**Background**

Site crews, fencing contractors and rescue teams need to cut bar, bolts, mesh and chain where there is no power. We want to add a large two-handed bolt cutter to our range. It will live in vehicles, be used in rain and mud, and be lent from hand to hand.

**Goals**

- Cut half-inch (12.7 mm) steel bar of 750 MPa tensile strength, M10 bolts of class 10.9, and 8 mm chain hardened to 45 HRC.
- One person makes every cut with arm force alone, taken as 600 N on each grip.
- Leave at least 60 mm between the grips when shut, so that knuckles are not trapped.
- Last 20,000 cuts of the largest bar without a broken part. Edges may wear sooner.
- The user can take up edge wear, and exchange a worn cutting head, on site with ordinary spanners.

**Constraints**

- Lying shut, it fits a vehicle rack slot 1,050 mm long, 220 mm wide and 50 mm deep.
- Mass no more than 5.5 kg.
- Works from -20 to 50 °C and survives a 1 m drop onto concrete.
- Volume is 20,000 a year.
- It is a middle-priced professional tool. Cost matters, but a broken tool costs us more than a dear one.
- We are a hand-tool maker. In house or at regular suppliers we have welding, sheet pressing, plastics and rubber moulding, casting, machining, tube work, forging, heat treatment, plating and painting. Standard fasteners, pins, springs and bearings are bought from stock.

---

**What a half-inch bar asks of two hands**

I assume that two wedges part a bar at about 0.6 of its tensile strength times its area. A full 13 mm bar then needs 0.6 x 750 MPa x 133 mm² = 60 kN. The M10 bolt and the hardened chain come out lower, so 60 kN is the load for everything. The factor needs a test.

A plain pair of levers is the simplest tool. At the full 1,050 mm, with the pivot 62 mm behind the tip and the hand 80 mm from the end, its arms are about 908 and 39.5 mm. That is 23 to 1, or 2,600 N on each grip, so it is out. I need two stages in series.

Each jaw becomes a lever of its own, with its tail pin 127 mm behind the jaw bolt and mid-edge 39.5 mm ahead: 3.2 to 1. The handles turn about a centre bolt and force the tails apart as a toggle. At rest the jaw tail's pin sits 10.5 mm ahead of the centre bolt, and the hand is 630 mm behind it, so the total is 630 / 10.5 x 3.2, about 193 to 1. The jaws move fast when open and slowly near the end. Fully open, there are 22 mm at the tips and 14 mm at mid-edge, which admits the bar.

The peak does not come at the end, though. I expect it with each wedge about 2 mm in and the edges 9 mm apart. Each handle then stands 38 degrees out, the toggle arm has grown to 29.3 mm, and the ratio is only 69. The hand must give 60,000 / 69 = 870 N. That is body weight with the other grip on the ground, and I size the handles for it.

**Two jaws, two pivots, one motion**

Jaws on one common pin would have to lap, leaving each 6.5 mm thick of my 13 mm just where bending is greatest. I give each its own bolt, 55 mm apart, between two straps. Both jaws keep their full thickness, and every bolt works in double shear.

At 60 kN a tail carries 60 x 39.5 / 127 = 19 kN and a jaw bolt the sum, 79 kN. On a 16 mm journal that is about 200 MPa in each shear plane. Each strap takes 39 kN. It is 46 x 8 mm, cut to 40 mm by a notch that lets thin bars reach the throat. With the load 3 mm off centre there and shallow flutes in its face, I get about 190 MPa before the notch's own concentration.

Five members joined by five pins have two freedoms, so one jaw could run ahead of the other. Gear teeth would cure that, but a bought 9 mm roller, lying half in each jaw on the line of the jaw bolts, does it with one milled seat. The seat is on the tension side. Nominal bending there is about 470 MPa and the notch roughly doubles it; I estimate just under 1,000 MPa, still to be tested. A hollow on each side of the seat shares the stress.

The jaws are O1 tool steel, first oil hardened and tempered to 45 HRC throughout, then induction hardened to 62 HRC along the 46 mm edge. Each wedge is 70 degrees with a 0.3 mm land.

**Stopping and resetting the edges**

At 193 to 1 the edges would crush each other when the bar snaps. A round lug on each lever meets its partner with the edges 0.1 mm apart and the toggle still 9.6 mm short of its dead line. A hard polyurethane button stands 0.9 mm proud of each lug and takes the blow first.

For wear I want no shims to lose. Each tail bolt has a middle journal 0.5 mm off centre, and its hexagon head sits in a twelve-notch seat. The user slackens the nut, lifts the head, turns it by 30 degree steps and tightens again. Full throw moves each edge 0.5 x 39.5 / 127 = 0.16 mm at its middle. The same two bolts release the whole head.

**Handles that carry body weight**

The handle bends most where it joins its lever: 870 N x 565 mm = 490 Nm. A solid bar as strong as a 25 x 2.2 mm tube is about 20 mm thick and twice as heavy. Even with no tube joint to fill, it adds about 1.3 kg to the pair, which breaks the mass limit. So I use tube over a 20.4 mm shank forged on the lever. The shank sees about 600 MPa and needs hardened alloy steel. Just beyond it the tube sees about 520 MPa. Mild steel tube would fold, so I buy drawn 42CrMo4 at 30 HRC, with 800 MPa yield.

Welding would soften both parts at the worst place. I swage the tube onto two flats of the shank, which stop it turning, and dent it into grooves, which stop it pulling off.

The handles lean out 6 degrees to leave room for the hands. Left straight they would make the tool about 237 mm wide, so a 9 degree bend brings the grips back in. The grips are polypropylene sleeves with a soft outer face for the palm.

**Made twenty thousand times**

Jaws, straps and levers are drop forged, which puts metal where the bending is and suits this volume. They need draft, rounded corners and stock on the running faces. The two jaws are one part turned over, and so are the straps, so each pair shares its dies. The levers differ: one has a fork at the centre bolt, the other a tongue that fits it.

Bolts are cold headed, with steps that shrink toward the thread. Grips are moulded in two shots on one core. Nuts, washers and the roller are bought. The jaw nuts are thin, and tighten on a washer against the bolt's shoulder, so the jaws stay free with 0.1 mm of side play. The lever nuts are lock nuts, set snug.

Each tube is swaged bare onto its bare lever and the two are powder coated as one, with bores masked. Stop pads and grips follow. For the head, the jaws go on the rear strap, then the roller, the front strap, the jaw bolts, washers and nuts. The tongue slides into the fork and takes the centre bolt. Last, the jaw tails enter the levers, the eccentrics go in, and the edges are set.

**Against the brief**

- Bar, bolt and chain: the jaws admit them; cutting force to be tested.
- 600 N on each grip: missed for the largest bar, which needs about 870 N. Getting down to 600 N takes a handle about 280 mm longer, which would not fit the rack. The buyer has to choose: may the slot grow to about 1,200 mm and the tool by at least 0.7 kg of tube and a heavier head, past the mass limit, or should it be rated for a thinner bar? The bolt and the chain must lie deep in the throat, and are to be tested.
- Knuckle room: met only unloaded, more than 70 mm with the lugs together against 60 mm. Held shut with 600 N, each handle bends in by about 14 mm at the hand, and the grip ends come to about 40 mm. The handles must lean out further; the slot has 25 mm of width left.
- 20,000 cuts: to be tested. I estimate about 27,000 for the jaw's tail, too close given the scatter of fatigue, so the tail must be thickened with the rest of the head.
- Wear and head exchange: met, with a 16 mm spanner on two nuts, though only about 0.16 mm of wear on each edge can be taken up.
- Rack slot: met, 910 x 195 x 46 mm as it lies on its pads, in 1,050 x 220 x 50 mm.
- Mass: open. The budget is 4.95 kg as drawn, and the stronger head asked for below may use up the 0.55 kg left.
- Cold and the 1 m drop: to be tested, the polypropylene at -20 °C above all. So is the grips' hold at 50 °C.
- Rain and mud: not shown. Phosphate keeps rust off only while oiled, and the roller is bare, so the tool needs an oiling instruction and a wet trial.
- Volume: the processes suit it, but 20,000 a year takes 120,000 forgings, a capacity still to be confirmed. Price: not costed.

Two weak spots remain. The jaw depends on its first heat: with only the edge hardened, the body would bend at the rated load, so each batch must have its body hardness checked. And nothing limits the force near closure. There 400 N on each grip makes 77 kN, which brings the roller seat close to yield, so forcing something too hard in nearly shut jaws can ruin them. Someone who leans on a grip with 870 N makes 870 x 193 = 168 kN there, and falls if a jaw breaks. Before release the jaws, straps and bolts must be sized for that, or for 168 x 910 / 630 = 243 kN if the buyer takes the longer handle. The same 870 N would bring that handle's tube to 520 x 765 / 485 = 820 MPa where it leaves the shank, past its yield, so tube and shank must then be made stronger too. The model has none of these changes yet: it still shows the weaker head and the shorter handles.

design.py (build123d, millimetres) builds the pieces and their assembly, and ends with product, the parts list, where each made piece names the folder of its shop programs. Its other words: bodies: what moves as one, the first standing still; joins: how the copies of a body hold; joints: a tree, each at 0 in the pose drawn; holds_by: the pair that keeps a setting, or hand, or load; lifted: off the floor for this move; stops: copies that meet at the end of a range; loops: pins that close a linkage; order: each copy with the way it comes from, and how far; show: about six seconds of the product at work; set: formed after fitting; along: threaded on before the wire is fixed; yearly: how many are made in a year; spec: the ratings, loads, sizes and flows of such a product.

FILE: design.py
"""Compound-lever bolt cutter, 910 mm: forged jaws and levers, tubular handles, two-shot grips."""
from functools import cache
from math import acos, asin, degrees, radians, tan

from build123d import *


# Linkage, at rest on its stop pads. x runs from the jaw bolts toward the grips, y from the cutting edges.
PIVOT_Y = 27.5                                  # jaw bolts
CENTRE_X = 137.5                                # centre bolt
TAIL = Vector(-10, 34)                          # tail bolt, from the centre bolt
THROW = -0.5                                    # of the eccentrics, toward the head at mid-range
SQUEEZE = 0.25                                  # the tails spread so much further while the stop pads give
FIT, PRESS = 0.05, 0.04                         # off a running journal, on a pressed one
SIDE_PLAY, LEAD_IN = 0.1, 0.5                   # of a jaw between the straps; chamfer of the bores

# Forgings. An outline is a list of (x, y, corner radius), a boss a list of circles (x, y, radius).
DRAFT, CORNER, ROOT, STOCK = 5, 1.5, 2.5, 1

# Jaw
JAW_T, BLADE_T, PANEL_T = 13, 11, 8             # over the running faces, the nose and tail, the sunk panels
TIP_X, EYE_X, EYE_Y, EYE_R = -62.5, CENTRE_X + TAIL.X + THROW, TAIL.Y + SQUEEZE, 11.5
JAW = [(TIP_X, -STOCK, 0), (-2, -STOCK, 10), (22, 6, 30), (110, 22.5, 20), (EYE_X + EYE_R, 22.5, 11), (EYE_X + EYE_R, 45, 11),
       (22, 50.5, 15), (3, 56.5, 45), (-42, 46, 72), (-65.5, 17.5, 26)]
PANEL = [(25, 11, 3.5), (111, 29, 4.5), (111, 40.5, 4.5), (25, 44.5, 3.5)]
HUB_R, EYE_PAD_R, RIDGE_W = 24, 9, 17           # raised running faces, and the ridge that backs the edge
RIDGE = [(TIP_X + 1, 3, 0), (0, 3, 0), (0, RIDGE_W, 0), (TIP_X + 1.5, RIDGE_W, 3)]
EDGE_L, EDGE_GAP, EDGE_LAND, BEVEL = 46, 0.1, 0.3, 35           # the gap is even when the stop lugs meet
THROAT_X, RUN_OUT = TIP_X + EDGE_L, 3           # the bevels end in this radius under the straps
HEEL = (20, 2.2)                                # relief that lets the jaws rock
ROLLER_D, ROLLER_L, ROLLER_PLAY = 9, 13, 0.1    # a DIN 5402 roller keeps the jaws in step
LIP_X, HOLLOW_Y = 6, 5.5                        # a hollow beside each lip of its seat takes stress off the seat's bottom
HOLLOWS = [(THROAT_X + 1, -LIP_X, 4.5), (LIP_X, 32, 6)]         # from, to and radius

# Strap; the rear one is the front one turned over
STRAP_W, STRAP_L, STRAP_T, STRAP_ARCH, NOTCH_R = 46, 97, 8, 42, 6
FLUTES, FLUTE_X, FLUTE_PITCH, FLUTE_L, FLUTE_W, FLUTE_DEPTH = 4, -6, 5.3, 26, 4.2, 0.6
BADGE_X, BADGE_W = 12.5, 8
STACK = JAW_T + SIDE_PLAY + 2 * STRAP_T

# Levers, about the centre bolt
LEVER_T, WEB_T, BEAM_R, SLOT_W = 26, 8, 7, JAW_T + 0.3
BOSS_R, CHEEK_R, TONGUE_R = 13.5, 13, 12
BEAM = [(2, 22.5, 0), (68, 22, 0), (65.3, 48, 0), (2, 45, 0)]
WEB = [(-10, 3, 0), (11, 2.5, 0), (20, 8, 5), (33, 3, 0), (38, 3, 0), (45, 20, 14), (63, 24, 0), (62, 40, 0), (-15, 40, 0)]
FORK_BOSS = [(0, 0, CHEEK_R), (14, 6.5, 4), (-2.5, 38, 9), (TAIL.X, TAIL.Y, BOSS_R), (-28, 10, -15)]
TONGUE_BOSS = [(TAIL.X, TAIL.Y, BOSS_R), (8, 25, 4.5), (-0.5, 34, 13)]
FORK_POCKET = [(0, 0, 0), (60, 0, 0), (60, 21, 0), (59, 37, 5), (0, 35.5, 0)]
TONGUE_POCKET = [(0, 0, 0), (60, 0, 0), (60, 21, 0), (58.5, 38, 5), (28, 37.5, 45), (0, 16, 0)]
SLOT_REACH = 13                                 # of the slots, behind the bolts
SLOT_CUTTER_R, SLOT_WAY = 40, 150               # the tongue lever's slot runs out on its outer side
LUG_X, LUG_D, LUG_L = 34.5, 14.5, 18
STOP_ANGLE = 1.5                                # each handle squeezes its pad so far before the lugs meet
SOCKETS = [(11.5, 3.5), (6, 12)]                # diameter and depth, drilled in the lug for the pad's head and stem
POINT = 0.6                                     # slope of a 118 degree drill point
PAD_D, PAD_NOSE_D, STEM_D, STEM_L = 10.5, 9.8, 6.3, 6           # pressed flush, the head just fills its socket
PAD_RIM = -SOCKETS[0][1] - POINT * (SOCKETS[0][0] - PAD_D) / 2
SEAT_AF, SEAT_DEPTH, SEAT_R = 17.3, 2.5, 1.5    # twelve notches lock the eccentric's head
SHANK_D, SHANK_L, SHANK_ROOT = 20.4, 80, 2      # turned, with two forged flats, inside the tube
SHANK_R = 5                                     # its corners as forged

# Bolts
ROUND_HEAD_D, ROUND_HEAD_H, ROUND_HEAD_EDGE = 22, 4.5, 0.8
HEX_AF, HEX_D, HEX_H, HEX_EDGE = 17, 19.2, 6, (1.2, 0.5)        # for a 17 mm spanner
JAW_BORE, CENTRE_BORE, TAIL_BORES = 16, 12, (14, 12.5, 11)      # the tail's in upper cheek, jaw and lower cheek
JAW_THREAD, LEVER_THREAD, PITCH = 12, 10, 1.5
NUTS = {12: (18, 6, 1.5), 10: (16, 9, 2.5)}                     # ISO 4035, ISO 7719: across flats, height, bolt beyond it
WASHER_BORE, WASHER_D, WASHER_T = 13, 24, 2.5                   # ISO 7089, on the jaw bolt's shoulder
LOCK_CROWN = 3                                                  # the lock nut's crimped cone
JAW_HOLES = [(0, PIVOT_Y, JAW_BORE), (EYE_X, EYE_Y, TAIL_BORES[1])]
NECK_L = (LEVER_T - SLOT_W) / 2 - SEAT_DEPTH
# A journal is (diameter, depth of its end under the head, offset)
JAW_JOURNALS = [(JAW_BORE + PRESS, STRAP_T - LEAD_IN, 0), (JAW_BORE - FIT, STACK, 0)]
CENTRE_JOURNALS = [(CENTRE_BORE - FIT, LEVER_T - 2, 0)]
TAIL_JOURNALS = [(TAIL_BORES[0] - FIT, NECK_L, 0), (TAIL_BORES[1] - FIT, NECK_L + JAW_T, THROW),
                 (TAIL_BORES[2] - FIT, LEVER_T - SEAT_DEPTH - 2, 0)]

# Handle tube
TUBE_D, TUBE_WALL = 25, 2.2
TUBE_EDGE, TUBE_MOUTH = 0.3, 1.2                # chamfers: outside, and over the shank's root
SEAM, SPLAY = (66, 35), 6                       # where it meets its lever, and its lean
TO_BEND, FROM_BEND, BEND, BEND_R = 457, 185, 9, 200
SWAGE_H, SWAGE_R, SWAGE_BLEND = 21.5, 5, 40     # over the flats; the sides stay round, so that the shank enters
DENT_X, DENT_L, DENT_R, DENT_DEPTH = 28, 24, 4.5, 1.5

# Grip; a row is the place along it, its inner side, its outer side and half its height
GRIP_ROWS = [(0, -16, 16.1, 15.9), (20, -15.5, 16, 15.8), (50, -15.5, 16, 15.6), (80, -15.7, 16.2, 15.4),
             (110, -16, 16.4, 15.4), (132, -16, 16.3, 15.4), (147, -16.4, 16.2, 15.5), (160, -18.5, 16.2, 15.8)]
GRIP_L, GRIP_R, GRIP_LEAN, GRIP_END, GRIP_DOME = GRIP_ROWS[-1][0], 12.5, 0.6, 3, 100
GRIP_DRAFT, CRUSH_RIBS, CRUSH_W, GRIP_PRESS = 0.3, 8, 0.8, 0.2  # bore, off a polished core
STAKE_X, DIMPLE_D = 16, 4.5                                     # the dimple on the inner side
STAKE_D, STAKE_BITE = 5, 1.2                                    # its stud in a hole of the tube
GROOVES, GROOVE_X, GROOVE_PITCH, GROOVE_W, GROOVE_DEPTH, GROOVE_Y = 9, 111, 7.8, 3, 0.7, -6
LABEL_X, LABEL_L, LABEL_W, LABEL_DEPTH = 52, 52, 12, 0.3        # the sunk field on the inner side
SOFT_T = 1                                      # the soft second shot under the palm
SOFT = [(8, 22, 0), (14, 1.5, 5), (42, 1.5, 7), (52, 9.5, 7), (110, 9.5, 7), (120, 1.5, 7), (148, 1.5, 6), (153, 22, 0)]

# Places
LOW, HIGH = (Align.CENTER, Align.CENTER, Align.MIN), (Align.CENTER, Align.CENTER, Align.MAX)
OVER = Rot(180, 0, 0)
SIDES, FLIPS = (1, -1), (Location(), OVER)      # far, near
ON_BEVEL = Pos(THROAT_X, EDGE_GAP / 2, EDGE_LAND / 2) * Rot(BEVEL, 0, 0)
AT_REST = Pos(0, PIVOT_Y) * Rot(0, 0, -degrees(SQUEEZE / EYE_X)) * Pos(0, -PIVOT_Y)     # a jaw, until the pads give
FORK_SLOT = Plane((0, 0), x_dir=(-TAIL.X, TAIL.Y, 0), z_dir=(0, 0, 1)).location * Pos(0, -SLOT_REACH)
TONGUE_SLOT = TAIL + Vector(SLOT_CUTTER_R - SLOT_REACH, 0).rotate(Axis.Z, SLOT_WAY)
ON_TUBE = Pos(*SEAM) * Rot(0, 0, SPLAY)
TUBE_END = Pos(TO_BEND, 0) * Rot(0, 0, -BEND) * Pos(FROM_BEND, 0)
GRIP_MOUTH = TUBE_END * Pos(GRIP_END - GRIP_L, 0)       # pressed home on the tube's end
ON_GRIP = ON_TUBE * GRIP_MOUTH
STAKE = Pos(STAKE_X, -TUBE_D / 2) * Rot(90, 0, 0)       # on the tube's skin, z outward
MID_Z = LEVER_T / 2 + sum(NUTS[LEVER_THREAD][1:])
GRIP_HEEL = (ON_GRIP * Pos(GRIP_L - GRIP_END, 0)).position.X
HANDLES = Pos(CENTRE_X, 0, MID_Z) * Rot(0, degrees((MID_Z - GRIP_ROWS[-1][3]) / GRIP_HEEL), 0)
HEAD = HANDLES * Pos(-CENTRE_X, 0)


def outline(corners):
    with BuildSketch() as shape:
        Polygon(*[c[:2] for c in corners], align=None)
        for x, y, r in corners:
            if r:
                fillet(shape.vertices().sort_by_distance((x, y, 0))[0], r)
    return shape.sketch


def belt(circles):
    """The outline round circles, anticlockwise; a negative radius is a hollow."""
    runs = []
    for (*a, ra), (*b, rb) in zip(circles, circles[1:] + circles[:1]):
        span = Vector(b) - Vector(a)
        out = span.normalized().rotate(Axis.Z, degrees(asin((ra - rb) / span.length)) - 90)
        runs.append((Vector(a) + out * ra, Vector(b) + out * rb))
    with BuildSketch() as shape:
        with BuildLine():
            for (start, end), (onward, _) in zip(runs, runs[1:] + runs[:1]):
                Line(start, end)
                TangentArc(end, onward, tangent=end - start)
        make_face()
    return shape.sketch


def raised(plan, height, corner=CORNER, draft=DRAFT):
    """What one die forms over a plan: drafted walls and a rounded top edge."""
    with BuildPart() as form:
        extrude(plan.face(), height, taper=draft)
        if corner:
            fillet(form.faces().sort_by(Axis.Z)[-1].edges(), corner)
    return form.part


def sunk(plan, top, floor, corner, draft):
    """A drafted recess with a rounded floor, under a plan at the height top."""
    return Pos(0, 0, top) * raised(plan, top - floor, corner, draft).mirror(Plane.XY)


def edges_on(tool, edges):
    return [edge for edge in edges if tool.distance_to(edge @ 0.5) < 0.001]


def level(part, height):
    return part.edges().filter_by_position(Axis.Z, height - 0.01, height + 0.01)


@cache
def jaw_forging():
    with BuildSketch() as pads:
        with Locations((0, PIVOT_Y)):
            Circle(HUB_R)
        with Locations((EYE_X, EYE_Y)):
            Circle(EYE_PAD_R)
        add(outline(RIDGE))
    flank = outline([(-2 * EDGE_L, -5, 0), (RUN_OUT, -5, 0), (RUN_OUT, RIDGE_W, 0), (-2 * EDGE_L, RIDGE_W, 0)])
    with BuildPart() as jaw:
        add(raised(outline(JAW), BLADE_T / 2))
        add(sunk(outline(PANEL), BLADE_T / 2, PANEL_T / 2, CORNER, 30), mode=Mode.SUBTRACT)
        for pad in pads.faces():
            add(Pos(0, 0, BLADE_T / 2) * raised(pad, (JAW_T - BLADE_T) / 2 + STOCK, 0, 20))
        add(ON_BEVEL * sunk(flank, BLADE_T, 1.3 * STOCK, 2, 10), mode=Mode.SUBTRACT)
        mirror(about=Plane.XY)
    return jaw.part


def make_jaw():
    with BuildPart() as jaw:
        add(jaw_forging())
        Box(4 * EYE_X, 4 * EYE_X, JAW_T, mode=Mode.INTERSECT)           # running faces
        with BuildSketch():                                             # land, heel, roller seat and hollows
            Polygon((2 * TIP_X, EDGE_GAP / 2), (2 * TIP_X, -5), (HEEL[0], -5), HEEL, (THROAT_X, EDGE_GAP / 2), align=None)
            Circle((ROLLER_D + ROLLER_PLAY) / 2)
            for start, end, radius in HOLLOWS:
                add(outline([(start, -5, 0), (end, -5, 0), (end, HOLLOW_Y, radius), (start, HOLLOW_Y, radius)]))
        extrude(amount=JAW_T, both=True, mode=Mode.SUBTRACT)
        for x, y, d in JAW_HOLES:
            with Locations([Pos(x, y) * flip * Pos(0, 0, JAW_T / 2) for flip in FLIPS]):
                CounterSinkHole(d / 2, d / 2 + LEAD_IN, counter_sink_angle=90)
        with BuildPart(mode=Mode.SUBTRACT):                             # bevels
            with BuildSketch(ON_BEVEL * Plane.XZ.location):
                add(outline([(-2 * EDGE_L, 0, 0), (RUN_OUT, 0, RUN_OUT), (RUN_OUT, JAW_T, 0), (-2 * EDGE_L, JAW_T, 0)]))
            extrude(amount=RIDGE_W, both=True)
            split(bisect_by=Plane.XY)
            mirror(about=Plane.XY)
    return jaw.part


@cache
def strap_forging():
    """The finished inner face is z = 0; the dies part half way up, and both faces have stock."""
    half = STRAP_T / 2 + STOCK
    with BuildSketch() as plan:
        with Locations((0, STRAP_L / 2 - STRAP_ARCH), (0, STRAP_ARCH - STRAP_L / 2)):
            Circle(STRAP_ARCH)
        Rectangle(STRAP_W, 2 * STRAP_L, mode=Mode.INTERSECT)
        with Locations((-STRAP_W / 2, 0)):
            Circle(NOTCH_R, mode=Mode.SUBTRACT)
        fillet([v for v in plan.vertices() if abs(v.X) > STRAP_W / 2 - 1], ROOT)
    with BuildSketch() as marks:
        with Locations((FLUTE_X, 0)), GridLocations(FLUTE_PITCH, 0, FLUTES, 1):
            SlotOverall(FLUTE_L, FLUTE_W, rotation=90)
        with Locations((BADGE_X, 0)):
            RectangleRounded(BADGE_W, FLUTE_L, CORNER)
    with BuildPart() as strap:
        add(raised(plan, half, 2))
        mirror(about=Plane.XY)
        for mark in marks.faces():
            add(sunk(mark, half, half - STOCK - FLUTE_DEPTH, 0, 25), mode=Mode.SUBTRACT)
    return Pos(0, 0, STRAP_T / 2) * strap.part


def make_strap():
    with BuildPart() as strap:
        add(strap_forging())
        Box(2 * STRAP_W, 2 * STRAP_L, STRAP_T, align=LOW, mode=Mode.INTERSECT)
        with Locations((0, PIVOT_Y, STRAP_T), (0, -PIVOT_Y, STRAP_T)):
            CounterSinkHole(JAW_BORE / 2, JAW_BORE / 2 + LEAD_IN, counter_sink_angle=90)
    return strap.part


def dents(radius):
    """The two punches that dent a tube into its shank, with this nose radius."""
    with BuildPart() as punch:
        with BuildSketch():
            SlotCenterToCenter(DENT_L, 2 * radius)
            split(bisect_by=Plane.XZ)
        revolve(axis=Axis.X)
    return [Pos(DENT_X, 0, side * (SWAGE_H / 2 + DENT_R - DENT_DEPTH)) * punch.part for side in SIDES]


def lever_forging(boss_plan, pocket_plan, *extras):
    """A lever on the side +y: boss, ribbed web, stop lug and shank."""
    boss, pocket = raised(belt(boss_plan), LEVER_T / 2), sunk(outline(pocket_plan), SWAGE_H / 2, WEB_T / 2, ROOT, 20)
    with BuildPart() as beam:
        extrude(outline(BEAM).face(), SWAGE_H / 2, taper=DRAFT)
        fillet(level(beam, SWAGE_H / 2).sort_by(SortBy.LENGTH)[-2:], BEAM_R)
        add(pocket, mode=Mode.SUBTRACT)
        fillet(edges_on(pocket, level(beam, SWAGE_H / 2)), 1)
    with BuildPart() as lug:
        with BuildSketch():
            add(outline([(0, -1.5 * STOCK, 0), (LUG_D / 2, -STOCK / 2, 0), (LUG_D / 2, LUG_L - 1, 4), (0, LUG_L, 0)]))
        revolve(axis=Axis.Y)
    with BuildPart() as shank:
        y, z = SHANK_D / 2 + STOCK, SWAGE_H / 2 - TUBE_WALL
        extrude(outline([(-ROOT, -y, 0), (SHANK_L, -y, SHANK_R + 1), (SHANK_L, y, SHANK_R + 1), (-ROOT, y, 0)]).face(), z, taper=DRAFT)
        fillet(level(shank, z).sort_by(Axis.X)[1:], SHANK_R)
        add(dents(DENT_R + TUBE_WALL), mode=Mode.SUBTRACT)
    with BuildPart() as lever:
        add([boss, raised(outline(WEB), WEB_T / 2)])
        fillet(edges_on(boss, level(lever, WEB_T / 2)), ROOT)
        add([beam.part, *extras])
        add(ON_TUBE * shank.part)
        fillet([edge for edge in lever.edges(Select.NEW) if edge.center().Z > 0.1], CORNER)
        mirror(about=Plane.XY)
        add(Pos(LUG_X, 0) * lug.part)
    return lever.part


@cache
def fork_forging():
    return OVER * lever_forging(FORK_BOSS, FORK_POCKET)


@cache
def tongue_forging():
    with BuildSketch() as eye:
        Circle(TONGUE_R)
    return lever_forging(TONGUE_BOSS, TONGUE_POCKET, raised(eye, JAW_T / 2 + STOCK, 1))


def stop_face(side):
    """On the face of a stop lug, with z toward the other lug."""
    return Rot(0, 0, side * STOP_ANGLE) * Pos(LUG_X, 0) * Rot(side * 90, 0, 0)


def lever_cuts(side):
    """What both levers have machined: notched seat, centre bore, stepped tail bore, stop face, pad socket and shank."""
    seat_floor, on_tube = Pos(TAIL.X, side * TAIL.Y, LEVER_T / 2 - SEAT_DEPTH), FLIPS[side < 0] * ON_TUBE
    with BuildPart() as cuts:
        with BuildSketch(seat_floor) as seat:
            RegularPolygon(SEAT_AF / 2, 6, major_radius=False)
            fillet(seat.vertices(), SEAT_R)
            add(seat.sketch_local, rotation=30)
        extrude(amount=2 * SEAT_DEPTH)
        Cylinder(CENTRE_BORE / 2, 2 * LEVER_T)
        with Locations(seat_floor):
            Cone(TAIL_BORES[0] / 2, TAIL_BORES[0] / 2 + LEAD_IN, LEAD_IN, align=HIGH)
            Cylinder(TAIL_BORES[0] / 2, LEVER_T / 2, align=HIGH)
            Cylinder(TAIL_BORES[2] / 2, LEVER_T, align=HIGH)
        with Locations(stop_face(side)):
            Cylinder(LUG_D / 2 + STOCK, 3 * STOCK, align=LOW)
            for diameter, depth in SOCKETS:
                Cylinder(diameter / 2, depth, align=HIGH)
                with Locations((0, 0, -depth)):
                    Cone(0, diameter / 2, POINT * diameter / 2, align=HIGH)
        with BuildSketch(on_tube):
            add(outline([(0, SHANK_D / 2, SHANK_ROOT), (2 * SHANK_L, SHANK_D / 2, 0), (2 * SHANK_L, SHANK_D, 0), (0, SHANK_D, 0)]))
        revolve(axis=on_tube.x_axis)
    return cuts.part


def make_fork_lever():
    """One slot takes the jaw's tail and the other lever's tongue."""
    with BuildPart() as lever:
        add(fork_forging())
        with Locations(FORK_SLOT):
            Box(4 * TAIL.Y, SLOT_CUTTER_R, SLOT_W, align=(Align.CENTER, Align.MIN, Align.CENTER), mode=Mode.SUBTRACT)
        add(lever_cuts(-1), mode=Mode.SUBTRACT)
    return lever.part


def make_tongue_lever():
    with BuildPart() as lever:
        add(tongue_forging())
        with Locations(TONGUE_SLOT):
            Cylinder(SLOT_CUTTER_R, SLOT_W, mode=Mode.SUBTRACT)
        with Locations([flip * Pos(0, 0, JAW_T / 2) for flip in FLIPS]):        # faces of the tongue
            Cylinder(SLOT_REACH, 2 * STOCK, align=LOW, mode=Mode.SUBTRACT)
        add(lever_cuts(1), mode=Mode.SUBTRACT)
    return lever.part


def make_stop_pad():
    """A hard polyurethane button on a pressed stem. It stands proud of its lug, and stiffens as it fills its socket."""
    nose, neck = LUG_X * tan(radians(STOP_ANGLE)), PAD_RIM - POINT * (PAD_D - STEM_D) / 2
    with BuildPart() as pad:
        with BuildSketch(Plane.XZ):
            Polygon((0, nose), (PAD_NOSE_D / 2, nose), (PAD_D / 2, PAD_RIM), (STEM_D / 2, neck), (STEM_D / 2, neck - STEM_L),
                    (0, neck - STEM_L), align=None)
        revolve(axis=Axis.Z)
        chamfer(pad.edges().sort_by(Axis.Z)[0], LEAD_IN)
    return pad.part


def bent_bar(start, diameter):
    """The round run of a handle, from start to its end."""
    with BuildPart() as bar:
        with BuildLine():
            FilletPolyline((start, 0), (TO_BEND, 0), TUBE_END.position, radius=BEND_R)
        with BuildSketch(Plane.YZ.offset(start)):
            Circle(diameter / 2)
        sweep()
    return bar.part


def swaged_bar(inset):
    with BuildPart() as bar:
        with BuildSketch(Plane.YZ.offset(SHANK_L)) as section:
            Circle(SHANK_D / 2 + TUBE_WALL - inset)
            Rectangle(2 * TUBE_D, SWAGE_H - 2 * inset, mode=Mode.INTERSECT)
            if not inset:
                fillet([v for v in section.vertices() if abs(v.Y) > 1], SWAGE_R)
        with BuildSketch(Plane.YZ.offset(SHANK_L + SWAGE_BLEND)):
            Circle(TUBE_D / 2 - inset)
        loft()
        extrude(bar.faces().sort_by(Axis.X)[0], SHANK_L)
        add(bent_bar(SHANK_L + SWAGE_BLEND, TUBE_D - 2 * inset))
        add(dents(DENT_R + inset), mode=Mode.SUBTRACT)
    return bar.part


def tube_from(outside, inside):
    """A tube with chamfered ends, a mouth that clears the shank's root, and a hole for the grip's stake."""
    with BuildPart() as tube:
        add(outside)
        for end in (0, -1):
            chamfer(tube.faces().filter_by(GeomType.PLANE).sort_by(Axis.X)[end].edges(), TUBE_EDGE)
        add(inside, mode=Mode.SUBTRACT)
        chamfer(tube.faces().sort_by(Axis.X)[0].inner_wires()[0].edges(), TUBE_MOUTH)
        with Locations(GRIP_MOUTH * STAKE):
            Cylinder(STAKE_D / 2, 3 * TUBE_WALL, mode=Mode.SUBTRACT)
    return tube.part


def make_handle_tube():
    """As swaged onto the shank of its lever, which it grips all round."""
    return tube_from(swaged_bar(0), swaged_bar(TUBE_WALL))


@cache
def grip_body(inset=0):
    """The outside of a grip, drafted both ways from y = 0, or a skin that lies inset under it."""
    with BuildPart() as body:
        for x, inner, outer, high in GRIP_ROWS:
            y0, y1, z, r = inner + inset, outer - inset, high - inset, GRIP_R - inset
            side = z - GRIP_LEAN
            with BuildSketch(Plane.YZ.offset(x)):
                add(outline([(y0, -side, r), (0, -z, 0), (y1, -side, r), (y1, side, r), (0, z, 0), (y0, side, r)]))
        loft()
        if not inset:
            with Locations(Pos(GRIP_L - GRIP_DOME - 0.1, 0) * Rot(0, 0, 180)):
                Cylinder(GRIP_DOME, 4 * GRIP_R, mode=Mode.INTERSECT)
            fillet(body.faces().sort_by(Axis.X)[-1].edges(), GRIP_END)
            fillet(body.faces().sort_by(Axis.X)[0].edges(), 1)
    return body.part


@cache
def soft_zone():
    with BuildPart() as zone:
        extrude(outline(SOFT).face(), 2 * GRIP_R, both=True)
        add(grip_body(SOFT_T), mode=Mode.SUBTRACT)
    return zone.part

@cache
def grip_solid():
    """The hard sleeve without its bore: finger grooves and a sunk field on the inner side, the pad's recess on the outer."""
    with BuildPart() as grooves:
        with BuildSketch():
            with Locations((GROOVE_X, GROOVE_Y)), GridLocations(GROOVE_PITCH, 0, GROOVES, 1):
                Trapezoid(GROOVE_W, GRIP_R, 87, align=(Align.CENTER, Align.MAX))
        extrude(amount=2 * GRIP_R, both=True)
        add(grip_body(GROOVE_DEPTH), mode=Mode.SUBTRACT)
    with BuildPart() as label:
        with BuildSketch(Plane.XZ), Locations((LABEL_X, 0)):
            SlotOverall(LABEL_L, LABEL_W)
        extrude(amount=2 * GRIP_R)
        add(grip_body(LABEL_DEPTH), mode=Mode.SUBTRACT)
    with BuildPart() as grip:
        add(grip_body())
        add([grooves.part, label.part, soft_zone()], mode=Mode.SUBTRACT)
    return grip.part


@cache
def grip_bore():
    """A drafted bore; the crests of its crush ribs run parallel and bear on the tube."""
    depth = GRIP_L - GRIP_END
    flare = depth * tan(radians(GRIP_DRAFT))
    bottom, crest = TUBE_D / 2 + 0.1, (TUBE_D - GRIP_PRESS) / 2
    with BuildPart() as bore:
        for x, radius, rib_w in ((0, bottom + flare, CRUSH_W), (depth, bottom, CRUSH_W + 2 * flare)):
            with BuildSketch(Plane.YZ.offset(x)):
                Circle(radius)
                with PolarLocations(crest, CRUSH_RIBS):
                    Rectangle(2 * flare, rib_w, align=(Align.MIN, Align.CENTER), mode=Mode.SUBTRACT)
        loft(ruled=True)
        with Locations(Plane.YZ):                                       # lead-in
            Cone(bottom + flare + 0.1, crest - LEAD_IN, 2 * GRIP_END, align=LOW)
    return bore.part


def grip_sleeve():
    with BuildPart() as sleeve:
        add(grip_solid())
        add(grip_bore(), mode=Mode.SUBTRACT)
    return sleeve.part


def make_grip():
    """As fitted: a hot punch has staked its wall into the hole in the tube."""
    skin = -GRIP_ROWS[0][1] - TUBE_D / 2
    with BuildPart() as grip:
        add(grip_sleeve())
        with Locations(STAKE * Pos(0, 0, -STAKE_BITE)):
            Cone(STAKE_D / 2 - 0.2, STAKE_D / 2, STAKE_BITE + skin / 2, align=LOW)
        with Locations(STAKE):
            Cone(DIMPLE_D / 4, DIMPLE_D / 2, skin, align=LOW, mode=Mode.SUBTRACT)
    return grip.part


def make_grip_pad():
    with BuildPart() as pad:
        add(grip_body())
        add(soft_zone(), mode=Mode.INTERSECT)
    return pad.part


def bolt_shank(journals, thread, clamped):
    """A bolt under its head: the journals, then the thread, out through its nut."""
    with BuildPart() as shank:
        Cylinder(thread / 2, clamped + sum(NUTS[thread][1:]), align=HIGH)
        chamfer(shank.edges().sort_by(Axis.Z)[0], PITCH * 0.65)
        for diameter, depth, offset in journals:
            with Locations((offset, 0)):
                Cylinder(diameter / 2, depth, align=HIGH)
        chamfer(level(shank, -depth).sort_by(SortBy.RADIUS)[-1], 0.8 * LEAD_IN)
    return shank.part


def hex_head():
    with BuildPart() as head:
        Cylinder(HEX_D / 2, HEX_H, align=LOW)
        chamfer(level(head, HEX_H), *HEX_EDGE, reference=head.faces().sort_by(Axis.Z)[-1])
        with BuildSketch():
            RegularPolygon(HEX_AF / 2, 6, major_radius=False)
        extrude(amount=HEX_H, mode=Mode.INTERSECT)
    return head.part


def make_jaw_bolt():
    """A shoulder bolt: its nut draws the washer tight on the shoulder, whose length sets the jaws' side play.
    Its neck is pressed into the front strap, so that the round head needs no spanner."""
    with BuildPart() as bolt:
        Cylinder(ROUND_HEAD_D / 2, ROUND_HEAD_H, align=LOW)
        fillet(level(bolt, ROUND_HEAD_H), ROUND_HEAD_EDGE)
        add(bolt_shank(JAW_JOURNALS, JAW_THREAD, STACK + WASHER_T))
    return bolt.part


def make_centre_bolt():
    with BuildPart() as bolt:
        add(hex_head())
        add(bolt_shank(CENTRE_JOURNALS, LEVER_THREAD, LEVER_T))
    return bolt.part


def make_eccentric_bolt():
    """Lifted out of its seat and turned by steps of 30 degrees, it sets the gap between the edges."""
    with BuildPart() as bolt:
        add(hex_head())
        add(bolt_shank(TAIL_JOURNALS, LEVER_THREAD, LEVER_T - SEAT_DEPTH))
    return bolt.part


def make_nut(thread, crown=0):
    flats, height, _ = NUTS[thread]
    with BuildPart() as nut:
        Cylinder(flats * 0.58, height, align=LOW)
        chamfer(level(nut, 0), flats * 0.06)
        chamfer(level(nut, height), crown or flats * 0.06)
        with BuildSketch():
            RegularPolygon(flats / 2, 6, major_radius=False)
            Circle(thread / 2, mode=Mode.SUBTRACT)
        extrude(amount=height, mode=Mode.INTERSECT)
    return nut.part


def make_washer():
    with BuildPart() as washer:
        Cylinder(WASHER_D / 2, WASHER_T, align=LOW)
        Hole(WASHER_BORE / 2)
    return washer.part


def make_roller():
    with BuildPart() as roller:
        Cylinder(ROLLER_D / 2, ROLLER_L, align=LOW)
        chamfer(roller.edges().filter_by(GeomType.CIRCLE), LEAD_IN)
    return roller.part


if __name__ == "__main__":
    jaw, strap, jaw_bolt, eccentric = make_jaw(), make_strap(), make_jaw_bolt(), make_eccentric_bolt()
    tube, grip, grip_pad, stop_pad = make_handle_tube(), make_grip(), make_grip_pad(), make_stop_pad()
    washer, jaw_nut, lever_nut = make_washer(), make_nut(JAW_THREAD), make_nut(LEVER_THREAD, LOCK_CROWN)
    tails = [Pos(TAIL.X, side * TAIL.Y) for side in SIDES]
    assembly = Compound(children=[
        *[HEAD * flip * Pos(0, 0, STACK / 2 - STRAP_T) * strap for flip in FLIPS],  # Strap
        *[HEAD * flip * AT_REST * jaw for flip in FLIPS],  # Jaw
        HEAD * AT_REST * Pos(0, 0, -JAW_T / 2) * make_roller(),  # Roller-1
        *[HEAD * Pos(0, side * PIVOT_Y, STACK / 2) * jaw_bolt for side in SIDES],  # Jaw bolt
        *[HEAD * Pos(0, side * PIVOT_Y, -STACK / 2) * OVER * washer for side in SIDES],  # Jaw washer
        *[HEAD * Pos(0, side * PIVOT_Y, -STACK / 2 - WASHER_T) * OVER * jaw_nut for side in SIDES],  # Jaw nut
        HANDLES * make_tongue_lever(),  # Tongue lever-1
        HANDLES * make_fork_lever(),  # Fork lever-1
        *[HANDLES * tail * Pos(0, 0, LEVER_T / 2 - SEAT_DEPTH) * eccentric for tail in tails],  # Eccentric bolt
        HANDLES * Pos(0, 0, LEVER_T / 2) * make_centre_bolt(),  # Centre bolt-1
        *[HANDLES * bolt * Pos(0, 0, -LEVER_T / 2) * OVER * lever_nut for bolt in [*tails, Location()]],  # Lever nut
        *[HANDLES * stop_face(side) * stop_pad for side in SIDES],  # Stop pad
        *[HANDLES * flip * ON_TUBE * tube for flip in FLIPS],  # Handle tube
        *[HANDLES * flip * ON_GRIP * grip for flip in FLIPS],  # Grip
        *[HANDLES * flip * ON_GRIP * grip_pad for flip in FLIPS],  # Grip pad
    ])


def at(x, y):
    return list((HEAD * Pos(x, y)).position)


def way(x, y, z, frame=HEAD):
    return list((frame * Pos(x, y, z)).position - frame.position)


def handle_steps(n, lever):
    side, flip = SIDES[n - 1], FLIPS[n - 1]
    return [{"put": [lever]},
            {"put": [f"Handle tube-{n}"], "from": way(1, 0, 0, HANDLES * flip * ON_TUBE), "travel": SHANK_L + 10},
            {"put": [f"Stop pad-{n}"], "from": way(0, 0, 1, HANDLES * stop_face(side)), "travel": LUG_L},
            {"group": f"grip {n}", "steps": [{"put": [f"Grip-{n}"]},
                                             {"put": [f"Grip pad-{n}"], "in_place": "poured"}]},
            {"put": [f"@grip {n}"], "from": way(1, 0, 0, HANDLES * flip * ON_GRIP), "travel": GRIP_L}]


UP, DOWN = way(0, 0, 1), way(0, 0, -1)
SHUT = -2 * STOP_ANGLE                                                                  # the pads meet at 0, the lugs here
TOUCH_R = BOSS_R - SLOT_W / 2 * tan(radians(DRAFT))
OPEN = int(2 * degrees(acos(TOUCH_R / TAIL.length) - acos(TAIL.Y / TAIL.length)))       # the tail bosses meet
CUT = 60000                                                                             # N, for a 13 mm bar at mid-edge
ALLOY, BLACK, GREY, RED = "alloy steel 42CrMo4", "black phosphated steel", "dark grey phosphated steel", "#dc2020 paint"

product = {
    "name": "Bolt cutter 910 mm",
    "yearly": 20000,
    "pieces": {
        "Strap": {"folder": "strap", "material": ALLOY, "finish": BLACK},
        "Jaw": {"folder": "jaw", "material": "tool steel O1", "finish": BLACK},
        "Roller": {"bought": "cylindrical roller DIN 5402 9 x 13", "material": "bearing steel 100Cr6", "finish": "steel"},
        "Jaw bolt": {"folder": "jaw_bolt", "material": ALLOY, "finish": GREY},
        "Jaw washer": {"bought": "ISO7089 M12"},
        "Jaw nut": {"bought": "ISO4035 M12x1.5"},       # 30 Nm against the bolt's shoulder
        "Tongue lever": {"folder": "tongue_lever", "material": ALLOY, "finish": RED},
        "Fork lever": {"folder": "fork_lever", "material": ALLOY, "finish": RED},
        "Eccentric bolt": {"folder": "eccentric_bolt", "material": ALLOY, "finish": GREY},
        "Centre bolt": {"folder": "centre_bolt", "material": ALLOY, "finish": GREY},
        "Lever nut": {"bought": "all-metal lock nut ISO 7719 M10", "material": "bolt steel 23MnB4", "finish": "zinc steel",
                      "threads": [{"male": False, "d": LEVER_THREAD, "pitch": PITCH,
                                   "from": [0, 0, 0], "to": [0, 0, NUTS[LEVER_THREAD][1]]}]},
        "Stop pad": {"folder": "stop_pad", "material": "TPU", "finish": "#b41c1c plastic"},     # 55 Shore D
        # Drawn tube, bought quenched and tempered to 30 HRC (yield 800 MPa); powder coated with its lever, after swaging
        "Handle tube": {"folder": "handle_tube", "material": ALLOY, "finish": RED, "set": True},
        "Grip": {"folder": "grip", "material": "PP", "finish": "#dc2828 plastic", "set": True},
        "Grip pad": {"folder": "grip_pad", "material": "TPE", "finish": "#3c468c plastic"},
    },
    "bodies": {
        "head": ["Strap-1", "Strap-2", "Jaw bolt-1", "Jaw bolt-2", "Jaw washer-1", "Jaw washer-2", "Jaw nut-1", "Jaw nut-2"],
        "far jaw": ["Jaw-1"],
        "near jaw": ["Jaw-2", "Roller-1"],              # the roller floats between both jaws
        # An eccentric is locked in its lever; with its nut slackened it lifts and turns all round, in twelve steps
        "far handle": ["Tongue lever-1", "Eccentric bolt-1", "Lever nut-1", "Stop pad-1", "Handle tube-1", "Grip-1", "Grip pad-1"],
        "near handle": ["Fork lever-1", "Eccentric bolt-2", "Lever nut-2", "Centre bolt-1", "Lever nut-3",
                        "Stop pad-2", "Handle tube-2", "Grip-2", "Grip pad-2"],
    },
    "joins": [join for n, lever in ((1, "Tongue lever-1"), (2, "Fork lever-1")) for join in (
        [f"Jaw bolt-{n}", "Strap-1", "press"],
        [f"Jaw nut-{n}", f"Jaw bolt-{n}", "glue"],      # thread lock
        [f"Handle tube-{n}", lever, "crimp"],           # swaged and dented onto the shank, both still bare
        [f"Stop pad-{n}", lever, "press"],
        [f"Grip-{n}", f"Handle tube-{n}", "press"],
        [f"Grip-{n}", f"Handle tube-{n}", "stake"],
        [f"Grip pad-{n}", f"Grip-{n}", "overmould"])],
    "joints": [
        {"name": "far jaw", "type": "hinge", "on": "head", "moves": "far jaw", "at": at(0, PIVOT_Y), "axis": DOWN},
        {"name": "near jaw", "type": "hinge", "on": "head", "moves": "near jaw", "at": at(0, -PIVOT_Y), "axis": UP},
        {"name": "near tail", "type": "hinge", "on": "near jaw", "moves": "near handle", "at": at(EYE_X, -TAIL.Y), "axis": DOWN},
        {"name": "handles", "type": "hinge", "on": "near handle", "moves": "far handle", "at": at(CENTRE_X, 0), "axis": UP,
         "range": [SHUT, OPEN], "holds_by": "hand", "lifted": True},     # the lock nuts are set snug and don't brake it
    ],
    "loops": [
        {"between": ["far jaw", "far handle"], "at": at(EYE_X, TAIL.Y), "axis": UP},
        # The roller in its two half seats acts as a pin in a slot
        {"between": ["far jaw", "near jaw"], "type": "slot", "at": at(0, 0), "axis": UP, "along": [0, 1, 0]},
    ],
    "stops": [
        {"joint": "handles", "at": SHUT, "between": ["Tongue lever-1", "Fork lever-1"]},
        {"joint": "handles", "at": OPEN, "between": ["Tongue lever-1", "Fork lever-1"]},
    ],
    "order": [
        {"put": ["Strap-2"]},
        *[{"put": [copy], "from": UP, "travel": 30} for copy in ("Jaw-1", "Jaw-2", "Roller-1", "Strap-1")],
        {"put": ["Jaw bolt-1", "Jaw bolt-2"], "from": UP, "travel": 50},
        {"put": ["Jaw washer-1", "Jaw washer-2"], "from": DOWN, "travel": 20},
        {"put": ["Jaw nut-1", "Jaw nut-2"], "from": DOWN, "travel": 20},
        {"group": "far", "steps": handle_steps(1, "Tongue lever-1")},
        {"group": "near", "steps": handle_steps(2, "Fork lever-1")},
        {"group": "handles", "steps": [
            {"put": ["@near"]},
            {"put": ["@far"], "from": [0, 1, 0], "travel": 60},
            {"put": ["Centre bolt-1"], "from": UP, "travel": 50},
            {"put": ["Lever nut-3"], "from": DOWN, "travel": 20}]},
        {"put": ["@handles"], "from": way(1, 0, 0), "travel": 50},
        {"put": ["Eccentric bolt-1", "Eccentric bolt-2"], "from": UP, "travel": 50},
        {"put": ["Lever nut-1", "Lever nut-2"], "from": DOWN, "travel": 20},
    ],
    "spec": {
        "size": [910, None, 42],
        "grams": 4950, "use": "held, outdoor", "celsius": [-20, 50], "drop_mm": 1000,
        "work": [{"drive": "handles", "by": "arm", "out": "far jaw", "travel": 9.6, "newtons": CUT * (EDGE_L / 2 - THROAT_X)}],
        "loads": [{"joint": "handles", "newtons": 870}],        # body weight on one grip, with the other on the ground
    },
    "show": [{"move": {"handles": OPEN}, "seconds": 2}, {"move": {"handles": SHUT}, "seconds": 2},
             {"move": {"handles": OPEN / 2}, "seconds": 1}, {"move": {"handles": 0}, "seconds": 1}],
}
